Hi, we need a robot vacuum and mop for our own-label range, for people in flats who want the floor done daily and have furniture it must get under. We'll sell it under our brand and have a contract appliance maker build it, 60,000 a year. They mould plastics and assemble by hand. They have no two-shot moulding presses, and every extra minute on the line costs us. Aim for 65 dollars ex works without the dock. It should clean in orderly lanes, not bounce about at random.

It has to run under a sofa with 80 mm of clearance, the body can't be more than 370 mm across, and I want it under 4 kg. Suction is 2,200 Pa with the inlet shut, and it should last 1.3 hours at full suction on hard floor. Use the 14.8 V battery family we already buy. It should hold at least 400 ml of dust, drive at 0.2 m/s or more, climb a 15 degree ramp and get over a 20 mm door threshold. It must notice stairs before it goes down them, and touch furniture without marking it. The top is what people see in the shop, so keys and chair legs mustn't scratch it.

Hair is the main complaint in this category: owners must be able to get at everything that turns on the floor side and collects hair, without tools. Mopping uses a water tank with a cloth. That's a separate project, but leave it a place where the cloth reaches the floor, and let the robot know when it's fitted. Our dock already exists: two sprung contacts on its floor, 90 mm apart, about 50 mm behind the robot's nose, giving 24 V at 0.6 A.

---

**Fitting it under the sofa**

The 80 mm clearance decides more than any other line. A laser turret gives the best lanes, but it adds about 20 mm on top of a body that already needs about 70, and it takes a large bite out of 65 dollars. I steer by a gyroscope and wheel encoders instead. The map drifts more, but the lanes should stay orderly.

Inside, the height runs from a belly 10 mm off the floor to the underside of the deck at 63.5 mm, which leaves 53.5 mm. A blower for 2,200 Pa needs fast tips: a 52 mm impeller at 22,000 rpm gives π × 0.052 × 367 = 60 m/s, and ½ρv² is then about 2,160 Pa. That is the right size, so I buy a brushless unit rated at 2,200 Pa. Its scroll is 60 mm across and can't stand on edge in 53.5 mm. It lies flat, with a shallow duct over its eye.

The top is a 3.2 mm toughened glass disc, 304 mm across. Painted plastic would be lighter, but keys would mark it. The glass weighs π × 152² × 3.2 × 0.0025 = 580 g, and the 4 kg limit allows that. A kerb on the deck guards its edge.

**Dust drawer and mop tank in one bay**

A bin under a lid in the top would need a hole through the glass, and a mop tank there couldn't reach the floor. A drawer at the rear solves both: bin and tank share the bay, and a reed switch on the bulkhead recognises the tank. Air goes from the roller through the bin and its filters, over the top to the blower, and out through slots in the left flank. Foam seals close most joints that must come apart.

The bin is tinted polycarbonate, so the owner sees when it is full. A flap behind its inlet falls shut when the air stops, so dust doesn't run back out. A small roller under the bin hangs 2 mm above the floor and catches the tail if the robot rocks back.

**Wheels that reach down**

At the mass limit of 4 kg a 15 degree ramp takes 4 × 9.81 × sin 15° = 10.2 N, or 5.1 N per wheel. With 65 mm tyres that is 0.165 N·m. I size each drive for 0.2 N·m rated and 0.8 peak. A small brushed motor at 6,500 rpm through 81:1 gives 80 rpm, or 0.27 m/s.

The obvious place for the motor is on the wheel's axis, inboard. It is 36 mm long with its encoder, so it would reach in to 61 mm from the centre line, where the cleaning head already extends to 73 or more. The head would have to move back or shrink. I put the motor on the pivot of a swing arm instead, 56 mm ahead of the axle, and make the gear case the arm. The motor then only turns about its own axis, and its leads barely move. The arm drops 26.5 degrees, which lowers the wheel 25 mm, and a long spring above it keeps the tyre pressed down. A switch reports a wheel that hangs.

The raised tyre reaches 65 mm, above the underside of the deck. I hollow the deck over it, which leaves 1.0 mm of plastic between the tyre's arch and the glass.

The last gear sees 0.8 N·m / 12.4 mm = 65 N at stall. On a 6 mm face of module 0.8, with a form factor near 0.3, that is about 45 MPa at the root. The pinion that drives it is PA6, which yields at some 40 to 50 MPa once moist, so even a short stall isn't shown to be safe. The wheel drivers' 1.2 A limit must come down, or that pinion needs a stronger material. Rated load gives a quarter of that stress.

Plastic gears alternate between acetal and PA6 along each train, so like never runs on like. The motor pinions are brass, pressed on knurled shafts, because a moulded one would creep loose. Wheels and side brushes share one pinion: four per robot from one hob.

**Hair, carpets and edges**

A roller fixed in the chassis would either dig into carpet or miss hard floor. The whole head therefore floats on a pivot 29 mm behind the roller, from 3 degrees down to 8 degrees up, about 5.5 mm at the roller. The pivot lies close to the bin's seal, so the seal only tilts. The roller turns at about 920 rpm and carries two rubber blades and 40 bristle tufts.

Two latches free the guard, and the roller then slides out of its square drive and lifts away. A sealed bearing at the driven end and a felt washer at the other keep hair out. The side brushes snap on and off by hand.

Stairs are watched by two sensors at the nose and one ahead of each drive wheel. The side ones look about 60 mm ahead of the axle, which is 0.22 s at full speed.

The bumper moves 3 mm against two light springs and breaks light gates. A collision carries ½ × 3.5 × 0.27² = 0.13 J. Over 3 mm that averages 43 N, far more than soft springs should give, so ribs on the chassis take the blow at the end of the stroke. A soft strip round the bumper touches the furniture first.

**Making and assembling it**

At 60,000 a year every plastic piece earns a mould. Chassis, shell, bumper, arms and gear cases are PC-ABS, which is tough enough for knocks and needs no paint, only a hard coat on the white rim. Most walls run from about 1.6 to 3.5 mm, with 0.6 to 1 degree of draft on most faces and 3 degrees where steel shuts on steel. Without two-shot presses, the tyres and roller blades are moulded over finished hubs and cores laid into a second tool. Most seals are die-cut foam, the wheel axles are headed from wire, and the dock pads are stamped, nickel-plated brass.

The chassis is a tub that carries everything. Gearboxes are built and greased on the bench. The wheel arms go in from below; brush drives, head, blower, ducts and board from above. Harnesses run along the rim to sockets round the board's edge, with slack at the arms and the floating head. Plugs that carry different voltages differ in series or pin count, so a hurried hand can't mix them. The shell goes on late, with eight screws from below and a single lead. The battery has its own door, and its plug comes out of the belly to be mated.

The battery is four cells in series: 14.8 × 2.6 = 38.5 Wh. At a mean of 29 W that lasts 1.33 h. The dock refills it in four to five hours.

**Checked against the request**

- Height: met, 71.3 mm over the button at the top of its play.
- Width: met, 331 mm of 370 at the longest, rub strip included. The brushes sweep 356 mm.
- Mass: met, 3.5 kg.
- Suction: not shown. The blower is rated at just 2,200 Pa, and leaks at the seals take some of it. The loss has to be measured at the floor mouth, and the blower's rating raised by it.
- Run time: to be tested. The sum gives 1.33 h with a new pack, only 2 % over the 1.3 h asked for, and it will fall as the cells age. It needs a pack of larger capacity; the buyer has to say whether the 14.8 V family holds one that fits the bay.
- Dust: to be tested, though the room is there. About 136 cm² × 34 mm is 460 ml below the lid; latch, grip, sloping floor and filter take some, the lid's own room gives some back, and about 450 ml remain. To be confirmed by filling.
- Speed: met, 0.27 m/s against 0.2.
- Ramp: met on torque, 0.144 N·m needed at 3.5 kg against 0.2. Grip on smooth ramps to be tested. At the foot, tail roller and caster carry the body and only the arms' springs press the tyres down, so their force must be worked out first.
- Threshold of 20 mm: missed for a square edge, to be tested for a rounded one. The nose has a 27 degree lead-in and a 9 degree ramp, but the caster's domed fork is steep where a high edge reaches it: about 80 degrees, too much for the wheels to push it up. Behind it the 20 mm roller stands out 7.5 mm below the fork, and an edge that high meets it at arccos(2.5 / 10) = 76 degrees. The fork needs a flatter front that also reaches lower ahead of the roller; its slope and depth have to be worked out and tried, on carpet too, and it may take room from the nose.
- Orderly lanes: to be tested for drift.
- Stairs: to be tested going forward. No sensor looks backward, so reversing must stay on floor already crossed.
- Furniture: soft strip and bumper in place, marking to be tested.
- Scratches: met for the glass, which costs 580 g. Missed, until a trial shows otherwise, for the button, its chromed bezel and the white rim round the glass: they are plastic, which can be marked when bare. The button and the rim, whose front half is the bumper's top, get a clear hard coat, sprayed on and cured by ultraviolet light, which adds a coating step to the cost. The bezel is electroplated with chromium, which is harder than keys; a coat over it would be softer. All three are to be tried with keys and a chair leg.
- Hair without tools: met for roller and side brushes. The caster's roller and the one under the bin are snapped in and can be pulled. Missed for the drive wheels and the caster's fork: clips hold them, so hair that gets behind them needs a tool. The fork's stem must snap into the chassis, and the wheel covers and hubs need catches that fingers release; their hold under knocks has to be tested. The hubs slide off inward, so the arms' springs and leads must also let the arms down clear of the belly.
- Mop tank: bay and sensor provided. The tank itself is still to come.
- Dock: met in plan. Pads 90 mm apart cover 43 to 61 mm behind the nose. They lie 10.6 mm above the floor; whether the dock's contacts reach that high is a question for the buyer.
- 65 dollars: not costed. No turret, brushed motors except in the blower, and the shared pinion all help. The 83 screws work against it. Parts must be priced and the assembly timed before release.

The model that follows still has the old fork, clips, arm springs, leads, 2.6 Ah pack and 1.2 A wheel limit, and lacks the hard coat. The fork's front and the finger catches hold up its release, because they change moulds; the coat and the plating must pass their trial before the first shells and bumpers are made.

design.py (build123d, millimetres) builds the pieces and their assembly, and ends with product, the parts list, where each made piece names the folder of its shop programs. Its other words: bodies: what moves as one, the first standing still; joins: how the copies of a body hold; joints: a tree, each at 0 in the pose drawn; stops: copies that meet at the end of a range; couples: gears, screws, belts and cables; followers: pushed along until they touch; rolls: how it runs on the floor; springs: their two ends; cables: drawn only; order: each copy with the way it comes from, and how far; show: about six seconds of the product at work; along: threaded on before the wire is fixed; bends: pressed aside as the other moves; yearly: how many are made in a year; spec: the ratings, loads, sizes and flows of such a product; drives: what moves each axis. Part 1 of 5:

FILE: design.py
"""Slim robot vacuum and mop with two drive wheels, two side brushes, a floating roller head and a rear dust bin.
x forward, y left, z up; the origin lies on the floor under the centre of the body."""
import functools
import math

from build123d import *


# Moulding
WALL, FLOOR, THIN = 2.0, 3.5, 1.6
DRAFT, SLIM, SHUT = 1.0, 0.6, 3.0  # degrees; SLIM on tall walls and in bores, SHUT where steel shuts on steel
ROOT, WIDE_ROOT = 0.8, 1.2  # inside corners of thin and of thick walls
PLAY, GRIP, PRESS = 0.2, 0.04, 0.08  # running play, snug seat and press of mouldings, on the diameter
LIGHT_PRESS, LEAD_IN = 0.03, 0.3  # for bushes and bearings, which a shoulder locates: 0.4 % of strain at most in the boss
BEAD = 0.25  # an undercut that strips off the mould
SMALL, MEDIUM, LARGE = 2.2, 2.5, 2.9  # thread-forming screws
PILOT = {SMALL: 1.75, MEDIUM: 2.0, LARGE: 2.3}
CLEAR = {SMALL: 2.6, MEDIUM: 2.9, LARGE: 3.4}
BOSS = {SMALL: 4.6, MEDIUM: 5.2, LARGE: 6.2}

# Body
BODY_R, HEIGHT, LEAN = 163.0, 70.2, 2.0  # radius at the seam, height, lean of the white wall
SEAM_Z, RIM_Z, RIM_ROUND = 22.5, 69.6, 5.0
BELLY_Z, BELLY_R, SKIRT_Z = 10.0, 135.0, 19.0
RAMP_X, RAMP_R, RAMP_ANGLE = -97.5, 200.0, 9.0  # the cone that lifts the nose over steps
GLASS_R, GLASS_T, DECK_T = 152.0, 3.2, 3.5
KERB_R, ARCH_GAP = 153.7, 1.0  # the deck's kerb guards the edge of the glass
DECK_TOP = HEIGHT - GLASS_T
DECK_Z = DECK_TOP - DECK_T
SHELL_WALL, SHELL_END, END_SLANT, WING_ANGLE = 3.5, 0.0, 0.3, 135.5
NOSE_R, LEDGE_R, LEDGE_Z, LEDGE_TOP, NOSE_TOP = 147.0, 154.0, 21.8, 23.8, 28.2
TOWERS = [(x, s * y) for x, y in ((95, 55), (17.5, 89), (-4.5, 147), (-96.5, 115)) for s in (1, -1)]
TOWER_TOP, TOWER_D, TOWER_BORE = 52.0, 12.4, 7.2
STRIP_X, STRIP_Z, STRIP_T = (-106, -11), (42, 52), 1.2
GROOVES = [(7.5, -104, -12.5), (10.5, -101.5, -15), (13.5, -97.5, -20)]  # height off the strip's middle, from x, to x
GROOVE_W, GROOVE_DEPTH, VENT_X = 1.5, 0.9, (-92, -42)
STRIP_LEAN = 0.55  # the strips' ends lean over 3 degrees for the mould's shut-off
LAND_SINK = 0.05  # the narrow lands on both sides of a strip lie so far under the wall
STRIP_TAB = (-103.4, -101.0, 120.3, 1.6)  # the tab that sets a strip and carries its gate: from x, to x, the y of its tip, thickness
FLANK_EYE, FLANK_EYE_R, FLANK_EYE_Z = 101.0, 157.5, 47.0  # beacon receivers on the chassis, behind the strips
BUTTON_X, BUTTON_L, BUTTON_W, BEZEL_RIM = 83.0, 41.0, 15.0, 3.0
BUTTON_TRAVEL, BUTTON_PLAY, KEY_PITCH, KEY_H = 0.3, 0.4, 22.0, 4.3  # the play keeps the bezel from holding the keys down
KEY_BOARD_Z, KEY_BOARD_SCREWS = 56.0, [(BUTTON_X + 14, 16), (BUTTON_X - 14, -16)]
KEY_BOARD, KEY_SOCKET = (40.0, 42.0), (BUTTON_X, 17.0)

# Bumper: its own origin lies BUMP ahead of the body's
BUMP, BUMPER_WALL, BUMPER_END = 3.0, 3.5, 0.7
WINDOW_X, WINDOW_Z, WINDOW_T = 21.5, (34.5, 60.5), 1.8
RUB_X, RUB_Z, RUB_OUT, RUB_IN = 20.5, (25.2, 31.2), 2.0, 1.2
RIM_SCREW_R, RIM_SCREW_ANGLES = 158.0, (8.5, 34.5, 57.5, 82.5)
RIM_IN, RIM_BOTTOM, RIM_SEAT = 148.0, 19.0, 20.9
RIM_PEG, RIM_PEG_D = (14.0, 150.0), 3.0
BUTTRESS_ANGLES, SIDE_STOP_ANGLE, BUTTRESS_Z = (19, 23, 39.5, 62, 65), 86.5, SEAM_Z + 0.3  # ribs that take a collision
HANGER_ANGLES, SHELF_Z = (29, 82.5), 30.3
RANGE_ANGLES, BEACON_ANGLE, EYE_Z, EYE_R = (14, 40, 72), 4.0, 50.0, 158.3
BUMP_SPRING_Y, BUMP_SPRING_Z, BUMP_SPRING_X, BUMP_SPRING_D, BUMP_SPRING_WIRE = 42.0, 38.0, (131.0, 154.0), 6.0, 0.5
GATES, GATE_Z = [(139.0, 25.0), (124.0, 62.0)], 32.0  # light gates that sense the bumper

# Underside
CLIFF_R, CLIFF_ANGLES, CLIFF_CELL, CLIFF_PITCH, CLIFF_Z = 149.5, (0, 72.5, -72.5), (7.0, 11.0), 12.6, (17.0, 24.5)
CLIFF_RAMP_X, CLIFF_RAMP = 151.0, 27.0  # start and angle of the front block's lead-in, which rides up a 20 mm step
PAD_AT, PAD_SIZE, PAD_FRAME, PAD_T, PAD_Z, PAD_TAB = (116.0, 45.0), (19.0, 22.0), (27.0, 32.0), 0.4, 11.0, 6.0
PAD_SLOT = (2.2, 17.0, 0.8)  # across the front of each pad's plinth
BLANK_AT, BLANK_ANGLE, BLANK_Z = (118.5, 71.0), 28.0, 17.0
STUDS, STUD_D, STUD_HEAD, BLANK_ROOF = [(0, 5), (0, -5)], 2.8, (4.4, 0.9), 2.8  # the caps' staked studs
DOOR_X, DOOR_Y, DOOR_T, DOOR_SCREWS = (8.0, 91.5), (-65.0, 31.0), 1.8, [(85.0, -45.5), (85.0, 17.5)]
DOOR_TONGUES = (-42.0, 2.0)
DOOR_GATE_X, COVER_GATE_X, RELIEF_W = 50.0, 49.0, 5.0  # the stubs of the gates of door, wheel covers and blanking caps lie in reliefs of their recesses
BAY_X, BAY_Y, BAY_ROOF = (12.5, 80.5), (-60.0, 16.5), 32.0  # battery bay
NICHE_X, NICHE_Y, NICHE_ROOF, NICHE_SLOT = (38.0, 78.0), (16.0, 29.0), 20.0, (66.0, 78.0, 20.4, 28.0)  # room for the pack's plug under the door
PLUG_X, PLUG_Y, PLUG_PITCH, PLUG_SIZE, SOCKET_SIZE, PLUG_DEPTH = 46.0, 22.8, 3.0, (14.0, 9.6, 4.4), (17.0, 11.0, 6.6), 6.2
ROCKER_AT, ROCKER_Z, BOOT_LIP = (-56.0, -109.0), 15.8, 0.8
BUZZER_AT, BUZZER_D, BUZZER_Z = (-61.0, 119.0), 12.0, 14.0
CUP_D, CUP_SEAT, CUP_TOP = 7.4, 2.2, 3.8  # the cups that sink the covers' screws

# Caster
CASTER_X, CASTER_WELL, CASTER_ROOF, CASTER_TOP = 117.0, 50.0, 27.0, 37.0
CASTER_D, CASTER_W, CASTER_TRAIL, FORK_D, FORK_ROOF, STEM_D = 20.0, 23.0, 11.0, 45.0, 21.0, 4.0
FORK_GROOVES = (-9.5, 0, 9.5)
ROLLER_PIN = 3.0  # axle of the caster's roller and of the tail roller
CLIP_Z, CLIP_GROOVE = CASTER_TOP + 0.15, (3.2, 0.65)  # for a DIN 6799 clip 3.2

# Gears: (module, driving teeth, driven teeth) for each stage from the motor on
PINION_M, PINION_Z, PINION_L, SHIFT, BACKLASH = 0.5, 10, 4.0, 0.35, 0.09
WHEEL_STAGES = [(PINION_M, PINION_Z, 30), (0.6, 12, 34), (0.6, 13, 40), (0.8, 10, 31)]
BRUSH_STAGES = [(PINION_M, PINION_Z, 58), (0.6, 9, 47)]
ROLLER_STAGES = [(PINION_M, PINION_Z, 40), (0.6, 12, 34), (0.6, 34, 26)]
GEAR_Z = {  # the faces of each gear above its case's floor; of a wheel with a pinion: the wheel's outer face, the step, the pinion's outer face
    "first": (2.3, 5.8, 12.4), "second": (10.4, 6.5, 2.3), "third": (2.3, 6.0, 12.4), "brush": (9.7, 6.7, 2.1), "roller": (2.1, 5.6, 11.0),
    "brush output": (2.1, 6.2), "idler": (6.1, 11.0), "roller output": (6.1, 11.2)}
PIN_D, PIN_SEAT, PIN_FLOOR = 2.0, 1.98, 0.6  # the pins are shut in by blind holes in case and lid
THRUST_D, GEAR_HUB_R = 4.0, 3.8  # the pads that the gears' hubs run on; the gates lie outside them
PIN_BOSS = 1.5  # a pin's boss reaches so far into its gear, for a seat 3 deep
DOWEL_D = 2.4  # moulded pegs that set each lid on its case
# Faces of the motors: thread, distance of the two holes, diameter and height of the boss, shaft
SMALL_FACE, LARGE_FACE = (3.0, 17.0, 6.4, 1.5, 2.0), (2.5, 16.0, 10.0, 2.6, 2.3)  # 370 and 320 cans; 385 can
THREAD_PITCH, PAN_HEAD = {2.5: 0.45, 3.0: 0.5}, {2.5: (2.5, 2.1), 3.0: (2.8, 2.4)}  # ISO 7045: radius and height of the head
SHAFT_KNURL = 0.05  # the motors are ordered with a straight knurl on the shaft's end, which stands so far over the stock size
MOTOR_TAIL, ENCODER_TAIL = 1.5, 5.0  # what stands out behind a motor's can


def polar(r, angle, about=(0, 0)):
    return (about[0] + r * math.cos(math.radians(angle)), about[1] + r * math.sin(math.radians(angle)))


def tan(angle):
    return math.tan(math.radians(angle))


def both(points):
    """Each point, and its mirror on the right side."""
    return [(x, s * y) for x, y in points for s in (1, -1)]


def train(stages, angles, start=(0, 0)):
    """The centres of a gear train's shafts, each stage running off at its angle."""
    centres = [start]
    for (module, driving, driven), angle in zip(stages, angles):
        centres.append(polar(module * (driving + driven) / 2, angle, centres[-1]))
    return centres


# Drive wheels: the gear case is the swing arm; its origin is the pivot, x runs to the axle, z outward
TYRE_D, TYRE_W, TYRE_Y, TREAD_BLOCKS, TREAD_DEPTH = 65.0, 17.0, 105.5, 32, 1.8
HUB_D, HUB_WALL = 56.2, 2.5
AXLE_X, ARM_Y, ARM_RISE, ARM_DROP = -9.0, 115.5, 2.5, 26.5
WHEEL_SHAFTS = train(WHEEL_STAGES, [0] * 4)
ARM_L = WHEEL_SHAFTS[-1][0]
PIVOT_X, PIVOT_Z = polar(ARM_L, -ARM_RISE, (AXLE_X, TYRE_D / 2))
ARM_FLOOR, ARM_DEPTH, ARM_LID = 1.8, 13.0, 1.8
ARM_ROUNDS = [(0, 0, 14.3), (*WHEEL_SHAFTS[1], 11.3), (*WHEEL_SHAFTS[3], 15.4), (*WHEEL_SHAFTS[4], 15.3)]
ARM_LUGS, ARM_DOWELS = [(21, 15.1), (49, 17.6), (40, -17.6)], [(30, -15.9), (62, 16.0)]
LUG_WEB = 2.5  # how far each screw boss is drawn out into the case's wall
SLEEVE_D, TRUNNION_D = 27.0, 7.0
AXLE_D, AXLE_END_D, AXLE_Z = 4.95, 3.95, (-18.3, 1.8, 6.4, 12.4, 16.6)  # hub end, collar, gear seat, end journal
HUB_SQUARE, HUB_SEAT, HUB_CLIP_Z = 4.1, (-16.7, -8.0), -17.4  # the square that drives the hub, and the groove for its clip
INNER_BUSH_Z = -4.4  # the shoulder that the main bush stands on
WELL_FRONT, WELL_IN, WELL_OUT, WELL_TOP, WELL_WALL = 63.0, 111.5, 131.0, DECK_Z - 0.3, 3.4  # the wells' walls carry a foot on the deck down to the wheels
WELL = [(-43, 95.7), (30, 95.7), (30, WELL_IN), (WELL_FRONT, WELL_IN), (WELL_FRONT, WELL_OUT), (36, WELL_OUT), (32, 135.5), (-25, 135.5), (-25, 116), (-43, 116)]
COVER = [(68, 68), (68, 116), (62, 129), (43, 141), (33, 141), (33, 135.5), (37, 131), (37, 115), (30, 115), (30, 95.7), (23.5, 95.7), (23.5, 76), (30, 68)]
COVER_SCREWS = [(62.5, 73.5), (28.5, 89.5), (38.5, 136.3)]
HORN_T, SPRING_Z, SPRING_D, SPRING_WIRE, HORN_EYE_X, SPRING_PEG_X, SPRING_PEG_D = 3.0, 58.0, 7.0, 0.9, 52.0, -27.6, 4.0
SPRING_Y = ARM_Y + ARM_DEPTH - HORN_T / 2
DROP_SWITCH_AT, DROP_SWITCH_Z, SWITCH_PITCH, PEG_D = (42.5, 107.2), 54.5, 6.5, 1.8
LEVER_AT, LEVER_L, LEVER_FREE = (-4.6, 8.0), 21.0, 12.0  # the arm meets the switch's lever only in the last 6 of its 25 mm of drop
WHEEL_MOTOR = (24.4, 30.8)  # 370 size

# Side brushes: the drive's origin lies on the output shaft, x runs to the motor
BRUSH_AT, BRUSH_REACH, BRUSH_HUB_D, BRUSH_Z, TUFT_D, TUFT_DEPTH, TUFT_DIP = (87.5, 106.0), 72.0, 22.0, 9.5, 3.5, 6.5, 12.0
TUFT_SQUEEZE = 0.1  # a bundle of bristles is so much thicker than its hole
GATE_SINK = 0.5  # a recess that keeps a gate's stub off the face it runs beside
BRUSH_PHASE = {1: 30.0, -1: -30.0}
DISH_R, DISH_FLAT, DISH_Z, DISH_RINGS = 31.0, 21.0, 17.0, (14.0, 17.0)
DRIVE_ANGLE, DRIVE_Z, DRIVE_DEPTH, JOURNAL_D, KEY_SQUARE = -70.0, 24.2, 10.4, 7.0, 4.6
KEY_L, KEY_BEAD, KEY_SLIT = 6.5, 5.0, 1.2  # the square is slit into two prongs whose beads snap into the hub
BRUSH_SHAFTS = train(BRUSH_STAGES[::-1], [0, 0])[::-1]
DRIVE_ROUNDS = [(*BRUSH_SHAFTS[2], 16.5), (*BRUSH_SHAFTS[1], 17.2), (*BRUSH_SHAFTS[0], 13.2)]
DRIVE_LUGS, DRIVE_SCREWS, DRIVE_DOWELS = [(-20, 0), (31, 17.8), (31, -17.8)], [(8, 19), (8, -19)], [(13.5, 18.9), (2.5, -18.4)]
BRUSH_MOTOR, BRUSH_PIN_DEPTH = (24.4, 21.0), 2.0  # 320 size

# Cleaning head
ROLLER_X, ROLLER_Y, ROLLER_Z, ROLLER_D, ROLLER_L, CORE_D, ROOT_D, VEE = -37.0, -2.0, 18.2, 36.4, 134.0, 19.0, 16.6, 9.0
FLAP_T, FLAP_FOOT, HOOP_W = 2.3, 6.0, 3.2  # the flaps' feet, and the hoops that tie them round the core
BRISTLE_YS, BRISTLE_D = (3, 9, 15, 21, 29, 35, 41, 47, 53, 59), 2.5
CHAMBER_R, CHAMBER_Y, HEAD_Z, HEAD_BACK, HEAD_BEVEL = 19.2, (-75.0, 71.0), 8.6, -68.9, 1.2
THROAT_Y, THROAT_Z = (-66.0, 62.0), (22.6, 34.8)
HEAD_GATE_Z = 12.8  # the pad for the head's gate stands free above the guard's nose
GUARD_X, GUARD_Y, GUARD_Z, SOLE_Z, MOUTH_X, BAR_Y = (-72.5, -12.4), 84.0, 6.6, 4.6, (-55.8, -21.0), 25.0
GUARD_RAMP = [(-20.5, GUARD_Z), (-15.8, 7.5), (GUARD_X[1], BELLY_Z + 0.6)]  # what passes under the belly meets this ramp, and lifts the head
SCRAPER_T, SCRAPER_SQUEEZE, SCRAPER_SEAT = 1.4, 0.2, GUARD_Z + 1.95
LATCH_YS, HOOK_YS = (ROLLER_Y - 44, ROLLER_Y + 44), (ROLLER_Y - 50, ROLLER_Y + 50)
SCRAPER_SCREWS = [(-62.5, ROLLER_Y + y) for y in (-64, -23, 23, 64)]
HEAD_PIVOT, HEAD_PIVOT_D, HEAD_LIFT, HEAD_DROP, HATCH_X, HATCH_Y = (-66.0, 28.5), 6.0, 8.0, 3.0, -10.0, 84.6  # the pivot lies close to the bin's seal, which it only tilts
PIVOT_SCREW_Y, HUMP_Y, HUMP_GAP, STOP_AT, STOP_Z = 93.5, 90.1, 1.8, (-5.0, -83.5), 14.4
ROLLER_SHAFTS = train(ROLLER_STAGES[::-1], [80, -2, 16])[::-1]  # about the roller's axis: x forward, y up
ROLLER_ROUNDS = [(0, 0, 10.8), (*ROLLER_SHAFTS[0], 13.2), (*ROLLER_SHAFTS[2], 12.9)]
ROLLER_LUGS, ROLLER_DOWELS = [(42.5, 14.4), (-11.2, 8), (21, 33.6)], [(43.4, 24), (-11.6, 14.5)]
INNER_BEARING, OUTER_BEARING = (10.0, 15.0, 4.0), (4.0, 9.0, 4.0)  # 6700 and 684, on the roller's output gear
ROLLER_MOUNTS, ROLLER_DEPTH, DRIVE_SQUARE, CAP_SQUARE = [(-9, 27.5), (10.5, 32)], 11.5, 5.0, 14.0
FELT = (5.2, 13.0)
ROLLER_MOTOR, MOTOR_PAD = (27.7, 38.0), 0.8  # 385 size, on a pad that keeps its boss clear of the gear

# Bin
BIN_X, BIN_FRONT_Y, BIN_FLARE, BIN_SEAM, BIN_SPLIT, BIN_TOP, BIN_WALL = -73.0, 91.0, 8.5, 22.8, 47.0, 61.7, 3.0
RAIL_X, RAIL_Y, RAIL_TOP = -109.0, 85.0, 12.6
FILTER_X, FILTER_Y, FILTER_Z = (-112.0, -77.0), 53.5, (40.0, 51.0)
FILTER_BAND, FILTER_GAP = 2.4, 1.7  # the foam round the frame's rim, free and squeezed
OUTLET_Y, OUTLET_Z = 46.0, (53.0, 58.5)
LATCH_X, LATCH_Y, LATCH_FLOOR, LATCH_TRAVEL, LATCH_SPRING, CATCH_X = -150.0, 19.0, 27.0, 3.0, (9.0, 0.6, 27.0), -152.0
LATCH_Z, INLET_BAND, OUTLET_BAND = (38.5, 57.0), 5.4, 3.1
PANEL_X, PANEL_Y, PANEL_DEPTH = (-113.0, -78.5), 64.0, 0.3  # the sunk panel in the bin's floor
TAIL_X, TAIL_Z, TAIL_D, TAIL_W = -133.5, 6.0, 8.0, 12.0
CLIP_X, CLIP_L, CLIP_BARB, CLIP_WINDOW = -104.0, 11.2, 0.75, (14.0, 12.0)  # the lid's two catches, which a fingertip presses in
LID_SEAL, LID_REBATE = (1.4, 1.5), 1.0  # width and free height of the foam strip between bin and lid, and the room it is squeezed into
SHUTTER_AT, SHUTTER_Y, SHUTTER_L, SHUTTER_OPEN = (-78.4, 37.2), 66.0, 16.4, 70.0  # the flap behind the bin's inlet: axis, half width, reach, swing
SHUTTER_KNUCKLE = (4.2, 6.5)
THUMB_X, THUMB_Y, THUMB_Z = -157.4, 11.0, 45.0  # the dish in the latch, on whose floor the thumb presses

# Air
BLOWER_AT, BLOWER_R, BLOWER_Z, BLOWER_EYE, BLOWER_MOUTH = (18.0, 37.0), 30.0, (35.5, 49.5), 30.0, (-11.0, 8.0, 72.0)
BLOWER_EARS, BLOWER_EAR_Z = [polar(35.5, a, BLOWER_AT) for a in (-36, -93, 42)], 43.5
IMPELLER_D, BLOWER_RPM = 52.0, 22000  # 60 m/s at the tips, for 2200 Pa with the inlet shut
MOUTH_BAND, MOUTH_SEAL, MOUTH_GAP = 3.0, 2.0, 1.2  # the foam between the blower and the exhaust duct
FUNNEL_Z, FUNNEL_R, FUNNEL_X = (51.5, 61.3), 21.0, -71.3
FUNNEL_SCREWS = [polar(25, a, BLOWER_AT) for a in (-50, 70)]
DUCT_TOP, DUCT_GAP, DUCT_SCREWS = DECK_Z - 2.1, 0.25, [(-2.0, 82.0, 33.5), (-72.0, 131.0, 30.0)]

# Main board
BOARD_Z, BOARD_T = 43.0, 1.6
BOARD = [(23, -63), (86, -63), (86, -46), (128, -46), (128, 46), (86, 46), (86, 63), (55, 63), (55, -6), (23, -6)]
BOARD_SCREWS = [(28, -40), (72, -56), (60, 8), (112, -21), (112, 21)]
SOCKETS = {  # x, y, turn, pins
    "battery": (35, -14, 270, 3), "switch": (35, -27, 270, 2), "roller": (27.5, -55, 90, 2), "right wheel": (54, -58.5, 0, 6), "right brush": (81, -58, 0, 2),
    "pads": (92.25, -41.5, 0, 2), "right harness": (112, -41.5, 0, 9), "bumper": (123.5, 0, 90, 10), "buttons": (123.5, 28, 90, 7), "left harness": (117, 41.5, 0, 8),
    "left brush": (81, 58, 0, 2), "left wheel": (66, 58.5, 180, 6), "buzzer": (59.5, 19, 90, 3), "blower": (59.5, 32, 90, 4)}
# JST sockets, PH unless named here. Plugs that carry different voltages differ in series or pin count, so that none fits another's socket
SERIES, SOCKET_PITCH = {"battery": "VH", "switch": "VH", "pads": "XH"}, {"VH": 3.96, "XH": 2.5, "PH": 2.0}
SIDE_ENTRY = 10.0  # the two sockets that carry the pack's current lie flat; their mouths lie so far behind their pins

# Ribs on the chassis's floor
RIB = 2.5
RIBS_ALONG = [  # y, from x, to x, top
    (-147, -44, -9, 40), (-126, -72, -26, 56), (-117, -93, -72, 50), (-68, 9, 76, 50), (-61.5, 26, 80, BOARD_Z), (-30, 82, 93, 38), (-22, -9, 11, 33), (-10, -9, 11, 33),
    (12, -9, 11, 33), (30, 56, 93, 38), (44, 56, 93, 38), (60.7, -9, 56, 30), (60.7, 56, 78, BOARD_Z), (68, -9, 78, 33), (104, -92, -45, 29), (136, -80, -26, 26)]
RIBS_ACROSS = [  # x, from y, to y, top
    (-96.5, -111, -96, 50), (-96.5, 96, 111, 50), (-84, -140, -94, 56), (-80, 94, 140, 28), (-72, -145, -92, 56), (-58, -150, -126, 56), (-50, 86, 155, 26), (-44, -155, -117, 56),
    (-8.9, -75, 86, 33), (-4.5, -143, -137, 40), (-4.5, 137, 143, 40), (1, -30, 12, 33), (17.5, -85, -62, 50), (17.5, 60, 85, 33), (20, -144, -137, 27), (20, 137, 144, 27), (38, -77, -62, 33),
    (38, 30, 68, 22), (56, -77, -62, 33), (56, 18, 68, 38), (68, 30, 68, 38), (78, 30, 68, 33), (93, -51, -12, 38), (93, 12, 51, 38)]


# ---------------------------------------------------------------- sketches and features

def outline(*points, r=0):
    with BuildSketch() as sketch:
        area = sum(a[0] * b[1] - a[1] * b[0] for a, b in zip(points, (*points[1:], points[0])))
        Polygon(*(points if area > 0 else points[::-1]), align=None)
        if r:
            fillet(sketch.vertices(), r)
    return sketch.sketch


def rect(x0, x1, y0, y1, r=0):
    return outline((x0, y0), (x1, y0), (x1, y1), (x0, y1), r=r)


def centred(at, length, width, r=0):
    return rect(at[0] - length / 2, at[0] + length / 2, at[1] - width / 2, at[1] + width / 2, r)


def discs(d, *centres):
    return [Pos(*c) * Face(Wire.make_circle(d / 2)) for c in centres or [(0, 0)]]


def wrap(*rounds):
    """The outline of a band laid round circles (x, y, r), which are listed anticlockwise."""
    ways = [math.degrees(math.atan2(b[1] - a[1], b[0] - a[0]) - math.acos((a[2] - b[2]) / math.dist(a[:2], b[:2]))) for a, b in zip(rounds, (*rounds[1:], rounds[0]))]
    edges = []
    for k, a in enumerate(rounds):
        b, come = rounds[(k + 1) % len(rounds)], ways[k - 1]
        edges.append(Edge.make_three_point_arc(*(polar(a[2], come + (ways[k] - come) % 360 * f, a) for f in (0, 0.5, 1))))
        edges.append(Edge.make_line(polar(a[2], ways[k], a), polar(b[2], ways[k], b)))
    return Face(Wire(edges))


def oblong(x0, x1, y0, y1):
    r = (y1 - y0) / 2
    return wrap((x0 + r, y0 + r, r), (x1 - r, y0 + r, r))


def sector(r0, r1, a0, a1):
    arcs = [Edge.make_three_point_arc(*(polar(r, a) for a in angles)) for r, angles in ((r1, (a0, (a0 + a1) / 2, a1)), (r0, (a1, (a0 + a1) / 2, a0)))]
    return Face(Wire([arcs[0], Edge.make_line(polar(r1, a1), polar(r0, a1)), arcs[1], Edge.make_line(polar(r0, a0), polar(r1, a0))]))


def faces_of(shapes):
    return [f for s in (shapes if isinstance(shapes, list) else [shapes]) for f in s.faces()]


def grown(shapes, by):
    return [Face(f.outer_wire().offset_2d(by, kind=Kind.INTERSECTION)) for f in faces_of(shapes)]


def mirrored(shapes):
    """The shapes, and their mirrors on the right side."""
    return [m for s in (shapes if isinstance(shapes, list) else [shapes]) for m in (s, s.mirror(Plane.XZ))]


def prism(shapes, z0, z1, draft=0, on=Plane.XY):
    """Solids that have the outlines at z0 and narrow by the draft toward z1."""
    solids = []
    for face in faces_of(shapes):
        face = face if face.normal_at().Z > 0 else -face
        solid = Solid.extrude_taper(face, (0, 0, abs(z1 - z0)), draft) if draft else Solid.extrude(face, (0, 0, abs(z1 - z0)))
        solids.append(on * (Pos(0, 0, z0) * (solid if z1 > z0 else solid.mirror(Plane.XY))))
    return solids


def rods(d, centres, z0, z1, draft=0, on=Plane.XY):
    """Round solids of diameter d at z0; a negative draft widens them toward z1."""
    tall, end = abs(z1 - z0), d / 2 - abs(z1 - z0) * tan(draft)
    places = [Plane((c[0], c[1], z0), x_dir=(0.6, 0.8, 0), z_dir=(0, 0, z1 - z0)) for c in centres]
    return [on * (Solid.make_cone(d / 2, end, tall, p) if draft else Solid.make_cylinder(d / 2, tall, p)) for p in places]


def pilots(size, centres, z0, z1):
    """Drafted holes for thread-forming screws that enter at z0."""
    return rods(PILOT[size] + 0.1, centres, z0, z1, 0.7)


def mouths(d, centres, z, way):
    """Lead-in chamfers for holes of diameter d that open at z and run that way, 1 or -1."""
    return rods(d + 2 * LEAD_IN, centres, z, z + way * (LEAD_IN + 0.1), 45)


def seats(d, centres, z0, z1):
    """Seats for bushes and bearings, from the shoulder at z0 up to z1: a straight band that grips, then draft and a lead-in."""
    return rods(d, centres, z0, z0 + 2.8) + rods(d, centres, z0 + 2.8, z1, -SLIM) + mouths(d, centres, z1, -1)


def dowels(centres, z):
    """Pegs with pointed tips, which stand on a case's rim."""
    return rods(DOWEL_D, centres, z, z + THIN) + rods(DOWEL_D, centres, z + THIN, z + THIN + 1.2, 25)


def dowel_holes(centres, z):
    return rods(DOWEL_D + 2 * GRIP, centres, z, z + 5) + mouths(DOWEL_D + 2 * GRIP, centres, z, 1)


def turned(*points, rounds=None):
    """A solid of revolution about z through the (r, z) points; rounds: a radius for some corners, by their number."""
    with BuildPart() as part:
        with BuildSketch(Plane.XZ) as section:
            Polygon(*points, align=None)
            for k, r in (rounds or {}).items():
                fillet(section.vertices().sort_by_distance((*points[k], 0))[0], r)
        revolve(axis=Axis.Z)
    return part.part.rotate(Axis.Z, 173)


def pad(shapes, z0, z1, draft=0, on=Plane.XY):
    add(prism(shapes, z0, z1, draft, on))


def pocket(shapes, z0, z1, draft=0, on=Plane.XY):
    add(prism(shapes, z0, z1, draft, on), mode=Mode.SUBTRACT)


def posts(d, centres, z0, z1, draft=0, on=Plane.XY):
    add(rods(d, centres, z0, z1, draft, on))


def holes(d, centres, z0, z1, draft=0, on=Plane.XY):
    add(rods(d, centres, z0, z1, draft, on), mode=Mode.SUBTRACT)


def cut(solids):
    add(solids, mode=Mode.SUBTRACT)


def keep(solid):
    add(solid, mode=Mode.INTERSECT)


def joined(solids):
    return solids[0].fuse(*solids[1:]) if len(solids) > 1 else solids[0]


def within(solids, bound):
    return [s for solid in solids for s in (solid & bound).solids()]


def outside(solids, *bounds):
    return [s for solid in solids for s in solid.cut(*bounds).solids()]


def corners(shape, hollow=True):
    """The edges in which two faces meet in an inside corner, or else in an outside one."""
    sides = {}
    for face in shape.faces():
        for edge in face.edges():
            sides.setdefault(edge, []).append((edge, face))
    turn = lambda edge, a, _, b: a.normal_at(edge @ 0.5).cross(b.normal_at(edge @ 0.5)).dot(edge % 0.5)
    return ShapeList(pair[0][0] for pair in sides.values() if len(pair) == 2 and turn(*pair[0], *pair[1]) * (-1 if hollow else 1) > 0.3)


def at_height(edges, *heights):
    return ShapeList(edge for edge in edges for z in heights if all(abs((edge @ f).Z - z) < 0.01 for f in (0, 0.5, 1)))


def nets(edges):
    """The edges in lists that hang together, the shortest list first."""
    found = []
    for edge in edges:
        meets = [any(end in ends for end in edge.vertices()) for ends, _ in found]
        met = [({*edge.vertices()}, [edge])] + [net for net, yes in zip(found, meets) if yes]
        found = [net for net, yes in zip(found, meets) if not yes] + [({end for ends, _ in met for end in ends}, [member for _, members in met for member in members])]
    return sorted((members for _, members in found), key=len)


def rounded(solids, r, *open_at):
    """The solids with their outside corners rounded, but for the rims at the heights open_at."""
    return [solid.fillet(r, [edge for edge in corners(solid, hollow=False) if not at_height([edge], *open_at)]) for solid in solids]


ORIGIN = [(0, 0)]
SIDE = Plane.XZ  # sketch x and z; it extrudes toward -y
FRONT = Plane.YZ  # sketch y and z; it extrudes toward +x


def tip_radius(module, teeth, shift):
    return module * (teeth / 2 + 1 + shift)


def teeth(module, count, shift):
    """The outline of an involute spur gear of 20 degrees with fully rounded roots, and a tooth on +x."""
    pitch, pressure = module * count / 2, math.radians(20)
    base, root, tip = pitch * math.cos(pressure), pitch - module * (1.25 - shift), tip_radius(module, count, shift)
    unwound = lambda r: math.tan(a := math.acos(min(base / r, 1))) - a
    half = lambda r: math.degrees((math.pi / 2 + 2 * shift * math.tan(pressure) - BACKLASH) / count + unwound(pitch) - unwound(r))
    heel = root + 0.3 * module
    foot, edges = base if base > heel + 0.1 else heel, []
    flank = (foot, (foot + tip) / 2, tip)
    for k in range(count):
        at, following = 360 * k / count, 360 * (k + 1) / count
        edges += [Edge.make_three_point_arc(*(polar(r, at + s * half(r)) for r in flank)) for s in (-1, 1)]
        edges += [Edge.make_line(polar(tip, at - half(tip)), polar(tip, at + half(tip))), Edge.make_three_point_arc(polar(heel, at + half(foot)), polar(root, (at + following) / 2), polar(heel, following - half(foot)))]
        if foot > heel:
            edges += [Edge.make_line(polar(heel, at + s * half(foot)), polar(foot, at + s * half(foot))) for s in (-1, 1)]
    return Face(Wire(edges))


def driving(stage):
    return teeth(stage[0], stage[1], SHIFT)


def driven(stage):
    return teeth(stage[0], stage[2], -SHIFT)


def phases(stages, centres, output=0.0):
    """The turn of each shaft, from the motor on to the output, at which the teeth mesh."""
    turns = [output]
    for (_, small, large), a, b in list(zip(stages, centres, centres[1:]))[::-1]:
        line = math.degrees(math.atan2(a[1] - b[1], a[0] - b[0]))
        turns.insert(0, line + 180 + 180 / small - (turns[0] - line) * large / small)
    return turns


# ---------------------------------------------------------------- the skin

def wall_r(z, inset=0):
    return BODY_R - inset - (z - SEAM_Z) * tan(LEAN)


@functools.cache
def cone(inset):
    """All that lies within the leaning wall, so far under its surface."""
    return turned((0, 0), (wall_r(0, inset), 0), (wall_r(80, inset), 80), (0, 80))


def layer(solids, outer, inner):
    return outside(within(solids, cone(outer)), cone(inner))


@functools.cache
def skin():
    return turned((0, SEAM_Z), (BODY_R, SEAM_Z), (wall_r(RIM_Z), RIM_Z), (0, RIM_Z), rounds={2: RIM_ROUND})


def brush_dishes(lift):
    slope = (DISH_Z - BELLY_Z) / (DISH_R - DISH_FLAT)
    return [Pos(*at, lift) * turned((0, 0), (DISH_R + BELLY_Z / slope, 0), (DISH_FLAT, DISH_Z), (0, DISH_Z)) for at in both([BRUSH_AT])]


@functools.cache
def belly(lift, ramp=True, dishes=True):
    """All that lies above the underside, raised by lift."""
    low, far = BELLY_Z + lift, 170
    rise = (SKIRT_Z - BELLY_Z) / (BODY_R - BELLY_R) * (far - BELLY_R)
    with BuildPart() as part:
        add(turned((0, low), (BELLY_R, low), (far, low + rise), (far, 90), (0, 90)))
        if ramp:
            cut(Pos(RAMP_X, 0) * turned((RAMP_R - 10, low - 10 * tan(RAMP_ANGLE)), (RAMP_R + 90, low + 90 * tan(RAMP_ANGLE)), (RAMP_R + 90, 0), (RAMP_R - 10, 0)))
        if dishes:
            cut(brush_dishes(lift))
    return part.part


def belly_z(at):
    return BELLY_Z + max(0, (math.hypot(*at) - BELLY_R) * (SKIRT_Z - BELLY_Z) / (BODY_R - BELLY_R))


def rear_half(x):
    """Behind the slanted seam between body and bumper, which meets the wall at x."""
    corner = (x + END_SLANT * 25, BODY_R - 25)
    return outline((x - END_SLANT * 10, BODY_R + 10), (-180, BODY_R + 10), (-180, -BODY_R - 10), (x - END_SLANT * 10, -BODY_R - 10), (corner[0], -corner[1]), corner)


def bin_plan(grow=0):
    y = BIN_FRONT_Y + grow
    return outline((BIN_X + grow, y), (BIN_X - 110, y + 110 * tan(BIN_FLARE)), (BIN_X - 110, -y - 110 * tan(BIN_FLARE)), (BIN_X + grow, -y))


def wing_plan(angle):
    """The part of the round wall that belongs to the bin."""
    return outline(polar(150, angle), polar(250, angle), polar(250, -angle), polar(150, -angle))


def eye_plane(angle, r, z, lean=LEAN):
    """A seat on the inside of the leaning wall: z points into the robot."""
    x, y = polar(1, angle)
    return Plane((r * x, r * y, z), x_dir=(-y, x, 0), z_dir=(-x, -y, -tan(lean)))


def drive_place(side):
    return Pos(BRUSH_AT[0], side * BRUSH_AT[1], DRIVE_Z) * Rot(0, 0, side * DRIVE_ANGLE)


def drive_lugs():
    return [tuple((drive_place(s) * Pos(*lug)).position)[:2] for s in (1, -1) for lug in DRIVE_LUGS]


def cliff_cells():
    return [Rot(0, 0, a) * Pos(CLIFF_R, s * CLIFF_PITCH / 2) for a in CLIFF_ANGLES for s in (1, -1)]


def cliff_seats():
    """Both cells of the front window hold a sensor, and the forward cell of each side window."""
    return [cliff_cells()[k] for k in (0, 1, 3, 4)]


def blank_places():
    return [Pos(BLANK_AT[0], s * BLANK_AT[1]) * Rot(0, 0, s * BLANK_ANGLE) for s in (1, -1)]


def blank_plan():
    return outline((6, 9), (-5, 9), (-5, 3), (-8, 2), (-8, -2), (-5, -3), (-5, -9), (6, -9), r=1)


def door_plan():
    (x0, x1), (y0, y1) = DOOR_X, DOOR_Y
    return outline((x0, y0), (x1 - 15, y0), (x1, y0 + 16), (x1, y1), (x0, y1), r=4)


def gate_screws():
    return both([(x - 7, y) for x, y in GATES])


def roller_case_plan():
    return Pos(ROLLER_X, ROLLER_Z) * wrap(*ROLLER_ROUNDS)


def arch(d, y0, y1):
    """A seat that opens downward, for the arm's journal of diameter d, in the wall that stands between y0 and y1."""
    crown = PIVOT_Z + d / 2 + 1
    section, thinner = wrap((PIVOT_X, PIVOT_Z, d / 2), (PIVOT_X, -20, d / 2 + (PIVOT_Z + 20) * tan(SHUT))), (crown - BELLY_Z) * tan(SLIM) - 0.05
    return within(prism(section, -y0 + 4, -y1 - 4, on=SIDE), prism(rect(PIVOT_X - d, PIVOT_X + d, y0 + thinner, y1 - thinner), crown, 5, -SHUT)[0])


# ---------------------------------------------------------------- chassis

@functools.cache
def chassis_hollows():
    """The pockets that open in the chassis's underside."""
    solids = rods(TOWER_BORE + 0.1, TOWERS, 5, TOWER_TOP - WALL, SLIM)
    solids += rounded(rods(CASTER_WELL + 0.3, [(CASTER_X, 0)], 5, CASTER_ROOF, DRAFT), WIDE_ROOT, 5)
    solids += rounded(prism(rect(*BAY_X, *BAY_Y), 5, BAY_ROOF, SLIM) + prism(rect(*NICHE_X, NICHE_Y[0] - 2, NICHE_Y[1]), 5, NICHE_ROOF, SLIM), ROOT, 5)
    solids += prism([*grown(door_plan(), 0.3), centred((DOOR_GATE_X, DOOR_Y[1]), RELIEF_W + 2, 2 * (0.3 + GATE_SINK))], 5, BELLY_Z + DOOR_T)
    solids += prism([rect(DOOR_X[0] - 0.55, BAY_X[0] + 1, y - 6.4, y + 6.4) for y in DOOR_TONGUES], 5, BELLY_Z + FLOOR + 3, SHUT)
    solids += outside(prism(mirrored([*grown(outline(*COVER), 0.3), centred((COVER_GATE_X, COVER[0][1]), RELIEF_W, 2 * (0.3 + GATE_SINK))]), 5, 30), belly(WALL))
    for at in DOOR_SCREWS + both(COVER_SCREWS):
        solids += rods(CUP_D + 0.6, [at], 5, belly_z(at) + CUP_TOP, DRAFT) + rods(PILOT[SMALL], [at], BELLY_Z, belly_z(at) + CUP_TOP + 6.3)
    solids += prism(centred(ROCKER_AT, 21.4, 26.4, 3), 5, ROCKER_Z, DRAFT)
    solids += prism([p * f for p in blank_places() for f in (*grown(blank_plan(), 0.4), centred((blank_plan().bounding_box().max.X, 0), 2 * (0.4 + GATE_SINK), RELIEF_W - 1))], 5, BLANK_Z, DRAFT)
    solids += prism([p * centred((0, 0), CLIFF_CELL[0] + 1.35, CLIFF_CELL[1] + 0.55, 0.6) for p in cliff_cells()], BELLY_Z, CLIFF_Z[1] - 3, DRAFT)
    solids += rods(5.6, [STOP_AT], 5, STOP_Z - WALL, DRAFT)
    solids += prism([centred(at, *PAD_SLOT[:2], 1) for at in both([(PAD_AT[0] + (PAD_SIZE[0] + PAD_FRAME[0]) / 4 - 0.2, PAD_AT[1])])], PAD_Z - 1, PAD_Z + PAD_SLOT[2], DRAFT)
    x, y = DROP_SWITCH_AT
    solids += mirrored(outside(prism(rect(x - 3.3, x + 3.3, y - 9, y + 1.5), DROP_SWITCH_Z - 2.5, 5, -SHUT), *switch_bosses()))
    solids += mirrored(arch(SLEEVE_D + 0.3, WELL_IN - WELL_WALL, WELL_IN) + arch(TRUNNION_D + PLAY, WELL_OUT, WELL_OUT + WELL_WALL))
    return solids + prism(rect(BIN_X + 0.8, BIN_X + 0.4 + WELL_WALL, -HATCH_Y + 1.6, HATCH_Y - 1.6), 42.5, 5, -SHUT)  # the bulkhead's window


def switch_bosses():
    return rods(BOSS[SMALL], both([DROP_SWITCH_AT]), DROP_SWITCH_Z, DROP_SWITCH_Z - 8.2, DRAFT)


def buttress_plans(angles):
    return mirrored([Rot(0, 0, a) * rect(NOSE_R - 1.5, BODY_R - 2, -RIB / 2, RIB / 2) for a in angles])


def hump(grow):
    """The bulge under the roller's gear case."""
    return within(prism(grown(roller_case_plan(), grow), HATCH_Y - 3, HUMP_Y + grow + 1, on=SIDE), prism(rect(-60, 0, -HUMP_Y - grow, -HATCH_Y + (2 if grow < 2 else 0)), BELLY_Z + FLOOR + (grow < 2), 0, DRAFT)[0])


def floor_bosses():
    """Screw bosses that stand on the floor: x, y, top."""
    bosses = [(*at, DRIVE_Z + DRIVE_DEPTH - THIN) for at in drive_lugs()] + [(*at, GATE_Z) for at in gate_screws()] + [(*BLOWER_EARS[2], BLOWER_EAR_Z - 1.5)]
    return bosses + DUCT_SCREWS + [(HEAD_PIVOT[0], s * PIVOT_SCREW_Y, HEAD_PIVOT[1] + 3.2) for s in (1, -1)]


def roof_bosses():
    """Screw bosses that stand on the battery bay and the caster well: x, y, top."""
    return [(*at, BLOWER_EAR_Z - 1.5) for at in BLOWER_EARS[:2]] + [(*at, BOARD_Z) for at in BOARD_SCREWS]


def screw_bosses(places):
    return [rod for x, y, z in places for rod in rods(BOSS[MEDIUM], [(x, y)], z, BELLY_Z, -SLIM)]


def chassis_nose():
    return turned((0, 5), (NOSE_R - 0.3, 5), (NOSE_R, LEDGE_Z), (LEDGE_R, LEDGE_Z), (LEDGE_R, LEDGE_TOP), (NOSE_R, LEDGE_TOP), (NOSE_R - 0.1, NOSE_TOP), (0, NOSE_TOP), rounds={2: ROOT})


def under_ledge():
    """The room that the bumper's rim runs in."""
    return turned((NOSE_R - 0.5, 4), (170, 4), (170, LEDGE_Z + 1), (NOSE_R - 0.2, LEDGE_Z + 1)) & prism(rect(20, 170, -170, 170), 0, 30)[0]


def blended(edge):
    """Whether an inside corner of the chassis's frame is rounded: those at the foot of a wall or up its side are, but for the slits beside the wells and the feet of towers on a slope."""
    at, upright = edge @ 0.5, abs((edge % 0.5).Z) > 0.8
    slit = (at.X > 21 and abs(at.Y) > WELL_OUT - 1) or (at.X > 0 and abs(at.Y) > NOSE_R - 1)
    on_tower = any(math.dist((at.X, at.Y), tower) < TOWER_D / 2 + 0.1 for tower in TOWERS if tower[0] != TOWERS[2][0])
    on_roof = edge.length > 5 and BAY_X[0] < at.X < CASTER_X + STEM_D * 2 and BAY_Y[0] - 1.5 < at.Y < NICHE_Y[1] + WELL_WALL and (edge.is_closed or at.X < BAY_X[1])
    return not slit and (upright or on_roof or (at.Z < LEDGE_Z - 0.3 and not on_tower))


def chassis_frame():
    """The tub, with a rear rim for the shell and a low nose with the bumper's ledge, and the walls and ribs that stiffen it."""
    step = BODY_R - SHELL_WALL - 0.3
    rear = turned((0, 5), (BODY_R - 0.5, 5), (BODY_R - 0.3, SEAM_Z), (step, SEAM_Z), (step - 0.3, SEAM_Z + 7), (0, SEAM_Z + 7))
    # wheel wells, bin bay and bulkhead
    walls = outside(prism(mirrored(grown(outline(*WELL), WELL_WALL)), BELLY_Z, WELL_TOP, SLIM), under_ledge())
    walls += within(prism(bin_plan(0.6 + WELL_WALL), BELLY_Z, BIN_TOP, SLIM), cone(SHELL_WALL + 0.5))
    # towers for the shell's screws, caster well, battery bay, the screw bosses on their roofs, and ribs
    walls += mirrored(rods(TOWER_D, TOWERS[::2], BELLY_Z, TOWER_TOP, SLIM))
    walls += rods(CASTER_WELL + 2 * WELL_WALL, [(CASTER_X, 0)], BELLY_Z, CASTER_ROOF + WELL_WALL, DRAFT) + rods(STEM_D + 2 * WALL, [(CASTER_X, 0)], CASTER_TOP, CASTER_ROOF, -DRAFT)
    walls += prism(grown(rect(*BAY_X, *BAY_Y, r=1), WELL_WALL), BELLY_Z, BAY_ROOF + 3, SLIM)
    walls += prism(grown(rect(*NICHE_X, *NICHE_Y), WELL_WALL), BELLY_Z, NICHE_ROOF + WELL_WALL, SLIM)
    walls += screw_bosses(roof_bosses())
    ribs = [(rect(x0, x1, y - RIB / 2, y + RIB / 2), top) for y, x0, x1, top in RIBS_ALONG] + [(rect(x - RIB / 2, x + RIB / 2, y0, y1), top) for x, y0, y1, top in RIBS_ACROSS]
    walls += within([rib for plan, top in ribs for rib in prism(plan, BELLY_Z, top, SLIM)], cone(SHELL_WALL + 1))
    with BuildPart() as part:
        add(within([rear], joined(prism(rear_half(SHELL_END), SEAM_Z, 4, DRAFT) + prism(rear_half(SHELL_END), SEAM_Z, 30, DRAFT))) + [chassis_nose()])
        room = rods(2 * (NOSE_R - WELL_WALL), ORIGIN, 30, 5, DRAFT) + within(rods(2 * (step - WALL), ORIGIN, 30, 5, DRAFT), prism(rear_half(SHELL_END - WALL), 31, 4, DRAFT)[0])
        cut(within(room, belly(FLOOR, dishes=False)) + prism(mirrored(grown([drive_place(1) * Pos(0, 0, -DRIVE_Z) * wrap(*DRIVE_ROUNDS, DRIVE_ROUNDS[1])], 0.8)), 30, LEDGE_TOP, DRAFT))
        add(walls)
    frame = part.solid()
    for net in nets(corners(frame).filter_by(blended)):
        frame = frame.fillet(ROOT, net)
    return frame


def ties():
    """Webs that join towers, posts and bosses to the wall close beside them."""
    top = NOSE_TOP - 0.2
    webs = [(TOWERS[4], 17, 7.7, 6.0, top), (TOWERS[6], 130, 8.0, 6.0, top), (GATES[0], 10, 4.0, 3.4, top), (COVER_SCREWS[1], 90, 4.0, 3.8, BELLY_Z + CUP_TOP + 7.3),
            (polar(FLANK_EYE_R - 2, FLANK_EYE), FLANK_EYE, 2.3, 10.0, SEAM_Z + 6.8)]  # from, angle, length, width, top
    return [tie for at, angle, length, width, z in webs for tie in prism(mirrored(Pos(*at) * Rot(0, 0, angle) * rect(0, length, -width / 2, width / 2)), z, BELLY_Z, -SLIM)]

def chassis_fittings():
    """The small things that stand on the frame."""
    # the floor over the side brushes' dishes; seats of the door and the wheel covers; pockets and seats
    solids = within(brush_dishes(FLOOR), rods(2 * NOSE_R - WELL_WALL, ORIGIN, BELLY_Z + 1, 30)[0]) + prism(grown(door_plan(), WALL), BELLY_Z + 1, BELLY_Z + DOOR_T + WALL)
    solids += within(outside(prism(mirrored(grown(outline(*COVER), WALL + 0.3)), 5, 30, DRAFT), belly(WALL + WALL)), chassis_nose())
    solids += prism(centred(ROCKER_AT, 25, 30, 4), BELLY_Z, ROCKER_Z + WALL, DRAFT)
    solids += prism([p * centred((-1, 0), 18, 22, 2) for p in blank_places()], BELLY_Z, BLANK_Z + BLANK_ROOF, DRAFT)
    solids += rods(9.4, [STOP_AT], BELLY_Z, STOP_Z, DRAFT) + rods(BUZZER_D + 2 * THIN + 0.2, [BUZZER_AT], BELLY_Z, BUZZER_Z + 3, DRAFT)
    # screw bosses
    solids += outside(screw_bosses(floor_bosses()), under_ledge()) + ties()
    # shelves for the drop switches, and the pegs that keep these and the light gates from turning
    x, y = DROP_SWITCH_AT
    solids += prism(mirrored(rect(x - 3, x + 3, y - 8.7, y + 3)), DROP_SWITCH_Z - 2.5, DROP_SWITCH_Z, DRAFT) + switch_bosses() + rods(PEG_D, both([(x, y - SWITCH_PITCH)]), DROP_SWITCH_Z, DROP_SWITCH_Z + 2.5)
    solids += rods(3.8, both(GATES), GATE_Z, BELLY_Z, -SLIM) + rods(PEG_D, both(GATES), GATE_Z, GATE_Z + 1.8)
    for at in DOOR_SCREWS + both(COVER_SCREWS):
        solids += rods(CUP_D + 3.4, [at], BELLY_Z, belly_z(at) + CUP_TOP + THIN, DRAFT) + rods(BOSS[SMALL], [at], belly_z(at) + CUP_TOP + 7.5, BELLY_Z, -DRAFT)
    # posts with two cheeks for the flank receivers; buttresses that the bumper's wall lands on, and side stops that it clears by 0.2
    for turn in (Rot(0, 0, FLANK_EYE), Rot(0, 0, -FLANK_EYE)):
        solids += prism(turn * rect(FLANK_EYE_R - 3.3, FLANK_EYE_R - 0.8, -5, 5), FLANK_EYE_Z - 4.5, BELLY_Z, -SLIM)
        solids += prism([turn * plan for plan in mirrored(rect(FLANK_EYE_R - 4, FLANK_EYE_R - 0.2, 4.2, 6.2))], FLANK_EYE_Z + 2, BELLY_Z, -SLIM)
    for angles, gap in ((BUTTRESS_ANGLES, 0), ([SIDE_STOP_ANGLE], 0.2)):
        solids += within(prism(buttress_plans(angles), BUTTRESS_Z, NOSE_TOP - 0.2, DRAFT), cone(BUMPER_WALL + gap))
    # saddles of the head's pivot, cradles of the bumper springs
    solids += prism(mirrored([rect(BIN_X + 2, HEAD_PIVOT[0] + 8, HATCH_Y + 0.2, HATCH_Y + 3.4), rect(BIN_X + 2, HEAD_PIVOT[0], PIVOT_SCREW_Y - 2, PIVOT_SCREW_Y + 1.2)]), BELLY_Z, HEAD_PIVOT[1] + 3.2, SLIM)
    x, y = BUMP_SPRING_X[0], BUMP_SPRING_Y
    cradle = prism([rect(x - 2, x + 0.25, y - 5.2, y + 5.2), rect(x - 1, x + 8, y - 5.2, y - 3), rect(x - 1, x + 8, y + 3, y + 5.2)], BELLY_Z, BUMP_SPRING_Z + 3, SLIM)
    cradle = joined(cradle + prism(rect(x - 1, x + 8, y - 1, y + 1), BELLY_Z, BUMP_SPRING_Z - BUMP_SPRING_D / 2 - 0.1, SLIM)).solid()
    return solids + mirrored(cradle.fillet(ROOT / 2, corners(cradle).filter_by(lambda edge: edge.length > 5)))


def bin_bay():
    return rounded(prism(bin_plan(0.6 + (WELL_TOP + 1 - BELLY_Z) * tan(SLIM)), WELL_TOP + 1, BELLY_Z - 1, SLIM), ROOT, WELL_TOP + 1, BELLY_Z - 1)


def plinth_rooms():
    return rounded(prism([centred(at, PAD_FRAME[0] - 2 * WALL, PAD_FRAME[1] - 2 * WALL, 3) for at in both([PAD_AT])], PAD_Z + 9.5, PAD_Z + WALL, DRAFT), ROOT, PAD_Z + 9.5)


def chassis_openings():
    """What is open to the top: wheel wells, motor troughs, the head's hatch, the bin's bay, and the notches in their walls."""
    tall = WELL_TOP + 1 - BELLY_Z
    solids = rounded(prism(mirrored(grown(outline(*WELL), tall * tan(SLIM))), WELL_TOP + 1, BELLY_Z - 1, SLIM), WIDE_ROOT, WELL_TOP + 1, BELLY_Z - 1) + bin_bay() + plinth_rooms()
    solids += prism(mirrored(rect(PIVOT_X - 13.8, PIVOT_X + 13.8, 78, WELL_IN - WELL_WALL + 0.2)), 30, BELLY_Z, SLIM)
    solids += prism(rect(BIN_X + 4, HATCH_X + 0.1, -HATCH_Y - 0.1, HATCH_Y + 0.1), 22, BELLY_Z - 1, SLIM) + hump(HUMP_GAP)
    solids += prism(rect(HATCH_X - 1, HATCH_X + 3, -HATCH_Y, -30), 34, 20, DRAFT)  # the hatch's front wall is low under the roller's motor
    solids += prism(rect(BIN_X - 2, BIN_X + 6, -OUTLET_Y - 5, OUTLET_Y + 5), WELL_TOP, OUTLET_Z[0] - 4, DRAFT)
    solids += prism(mirrored(rect(-30, -23, SPRING_Y - 5, SPRING_Y + 5)), WELL_TOP + 1, SPRING_Z - 4, DRAFT)
    solids += prism(mirrored(rect(DROP_SWITCH_AT[0] - 7, DROP_SWITCH_AT[0] + 11, WELL_IN - 5, WELL_IN + 1)), WELL_TOP + 1, DROP_SWITCH_Z, DRAFT)
    solids += mirrored(prism(wrap((*HEAD_PIVOT, (HEAD_PIVOT_D + PLAY) / 2), (HEAD_PIVOT[0], 40, 3.25)), -HATCH_Y - 4, -HATCH_Y + 1, on=SIDE))
    return solids + prism([Rot(0, 0, a) * centred((CLIFF_R, 0), 12, CLIFF_PITCH + CLIFF_CELL[1] + 2.6) for a in CLIFF_ANGLES], WELL_TOP + 1, CLIFF_Z[1], SLIM)


def chassis_holes():
    """Screw holes, seats and slots, which pins form from above."""
    solids = rods(CLEAR[LARGE], TOWERS, TOWER_TOP - 3, TOWER_TOP) + rods(PILOT[SMALL], both([DROP_SWITCH_AT]), DROP_SWITCH_Z, DROP_SWITCH_Z - 7)
    solids += [rod for x, y, z in floor_bosses() for rod in rods(PILOT[MEDIUM], [(x, y)], z, max(z - 23, LEDGE_TOP - 0.2 if x > 60 else belly_z((x, y)) + FLOOR))]
    solids += [rod for x, y, z in roof_bosses() for rod in rods(PILOT[MEDIUM], [(x, y)], z, max(z - 14, BAY_ROOF + THIN if x < BAY_X[1] else 0))]
    solids += rods(CLEAR[SMALL], [STOP_AT], BELLY_Z, STOP_Z) + rods(STEM_D + PLAY, [(CASTER_X, 0)], CASTER_ROOF - 1, CASTER_TOP)
    solids += rods(JOURNAL_D + 4.4, both([BRUSH_AT]), DISH_Z - 1, DISH_Z + 5) + prism(rect(*NICHE_SLOT, r=1), NICHE_ROOF + WELL_WALL + 0.5, NICHE_ROOF - 1, DRAFT)
    solids += rods(BUZZER_D + PLAY, [BUZZER_AT], BUZZER_Z, BUZZER_Z + 3) + rods(BUZZER_D - 1.5, [BUZZER_AT], BUZZER_Z, BUZZER_Z - 1)
    solids += rods(2, [BUZZER_AT] + [polar(3.9, 60 * k, BUZZER_AT) for k in range(6)], BELLY_Z - 1, BUZZER_Z)
    solids += prism([p * centred((0, 0), CLIFF_CELL[0] + 0.1, CLIFF_CELL[1] + 0.1) for p in cliff_seats()], CLIFF_Z[1] - 3, CLIFF_Z[1] + 4)
    solids += prism(centred(ROCKER_AT, 12.9, 19.2), ROCKER_Z - 1, ROCKER_Z + 3)  # KCD1 rocker cut-out
    solids += [p * rod for p in blank_places() for rod in rods(STUD_D + 0.15, STUDS, BLANK_Z - 1, BLANK_Z + 4)]
    solids += prism([centred((x, y + s * (PAD_SIZE[1] / 2 - 0.6)), PAD_TAB + 0.3, 1.6) for x, y in both([PAD_AT]) for s in (1, -1)], PAD_Z - 1, PAD_Z + 3)
    (x, y), r = RIM_PEG, RIM_PEG_D / 2
    # the pegs' slots are wide inboard: at a knock from the side the bumper swings about the far peg
    solids += prism(mirrored(rect(x - r - 0.8, x + BUMP + r, y - r - 1, y + r + 0.1, 1.2)), LEDGE_Z - 0.1, LEDGE_TOP + 0.1)
    return solids + prism([rect(DOOR_X[0] - 4, DOOR_X[0], y - 5.8, y + 5.8) for y in DOOR_TONGUES], BELLY_Z + FLOOR + 2, BELLY_Z + FLOOR)


def make_chassis():
    blocks = [Rot(0, 0, a) * centred((CLIFF_R, 0), CLIFF_CELL[0] + 3.4, CLIFF_PITCH + CLIFF_CELL[1] + 3.2, 1) for a in CLIFF_ANGLES]
    ramp = outline((CLIFF_RAMP_X, CLIFF_Z[0]), (BODY_R, CLIFF_Z[0]), (BODY_R, CLIFF_Z[0] + (BODY_R - CLIFF_RAMP_X) * tan(CLIFF_RAMP)))
    flare = (BIN_X - RAIL_X) * tan(BIN_FLARE)
    rail = outline((BIN_X + 1.5, RAIL_Y), (BIN_X + 1.5, BIN_FRONT_Y + 1.5), (RAIL_X, BIN_FRONT_Y + 1.5 + flare), (RAIL_X, RAIL_Y + 5))
    cheek = outline((BIN_X, BIN_FRONT_Y), (BIN_X, BIN_FRONT_Y + 2.8), (RAIL_X - 0.5, BIN_FRONT_Y + 2.8 + flare), (RAIL_X - 0.5, BIN_FRONT_Y + flare))
    with BuildPart() as part:
        add(chassis_frame())
        add(chassis_fittings())
        keep(belly(0))
        # rings round the side brushes, cliff sensor blocks, pad plinths, the rails' cheeks and the hump stand below the belly
        rings = [Pos(*at, DISH_Z) * turned((r - 0.7, 0.2), (r - 0.45, -0.7), (r + 0.45, -0.7), (r + 0.7, 0.2)) for at in both([BRUSH_AT]) for r in DISH_RINGS]
        add(within(rings, rods(2 * NOSE_R - 2, ORIGIN, DISH_Z + 1, BELLY_Z, DRAFT)[0]))
        add(outside(prism(blocks, SEAM_Z, CLIFF_Z[0], DRAFT), prism(ramp, -BODY_R, BODY_R, on=SIDE)[0])
            + prism(blocks, SEAM_Z, CLIFF_Z[1], DRAFT) + prism([centred(at, *PAD_FRAME, 5) for at in both([PAD_AT])], PAD_Z + 6, PAD_Z, DRAFT)
            + prism(mirrored(cheek), BELLY_Z + 5, BELLY_Z + 0.2, DRAFT) + hump(HUMP_GAP + 1.5))
        cut(chassis_openings())
        # rails for the bin, pegs for the wheel springs
        add(prism(mirrored(rail), BELLY_Z + 0.2, RAIL_TOP) + rods(SPRING_PEG_D, both([(SPRING_PEG_X, SPRING_Y)]), WELL_TOP, BELLY_Z, -SLIM))
        cut(chassis_hollows() + chassis_holes())
    return part.part


def cups(centres):
    """Sunk seats for a cover's screws."""
    for at in centres:
        z = belly_z(at)
        posts(CUP_D, [at], z + 1, z + CUP_TOP)
        cut(rods(4.9, [at], z - 3, z + CUP_SEAT, DRAFT) + rods(CLEAR[SMALL], [at], z, z + CUP_TOP))
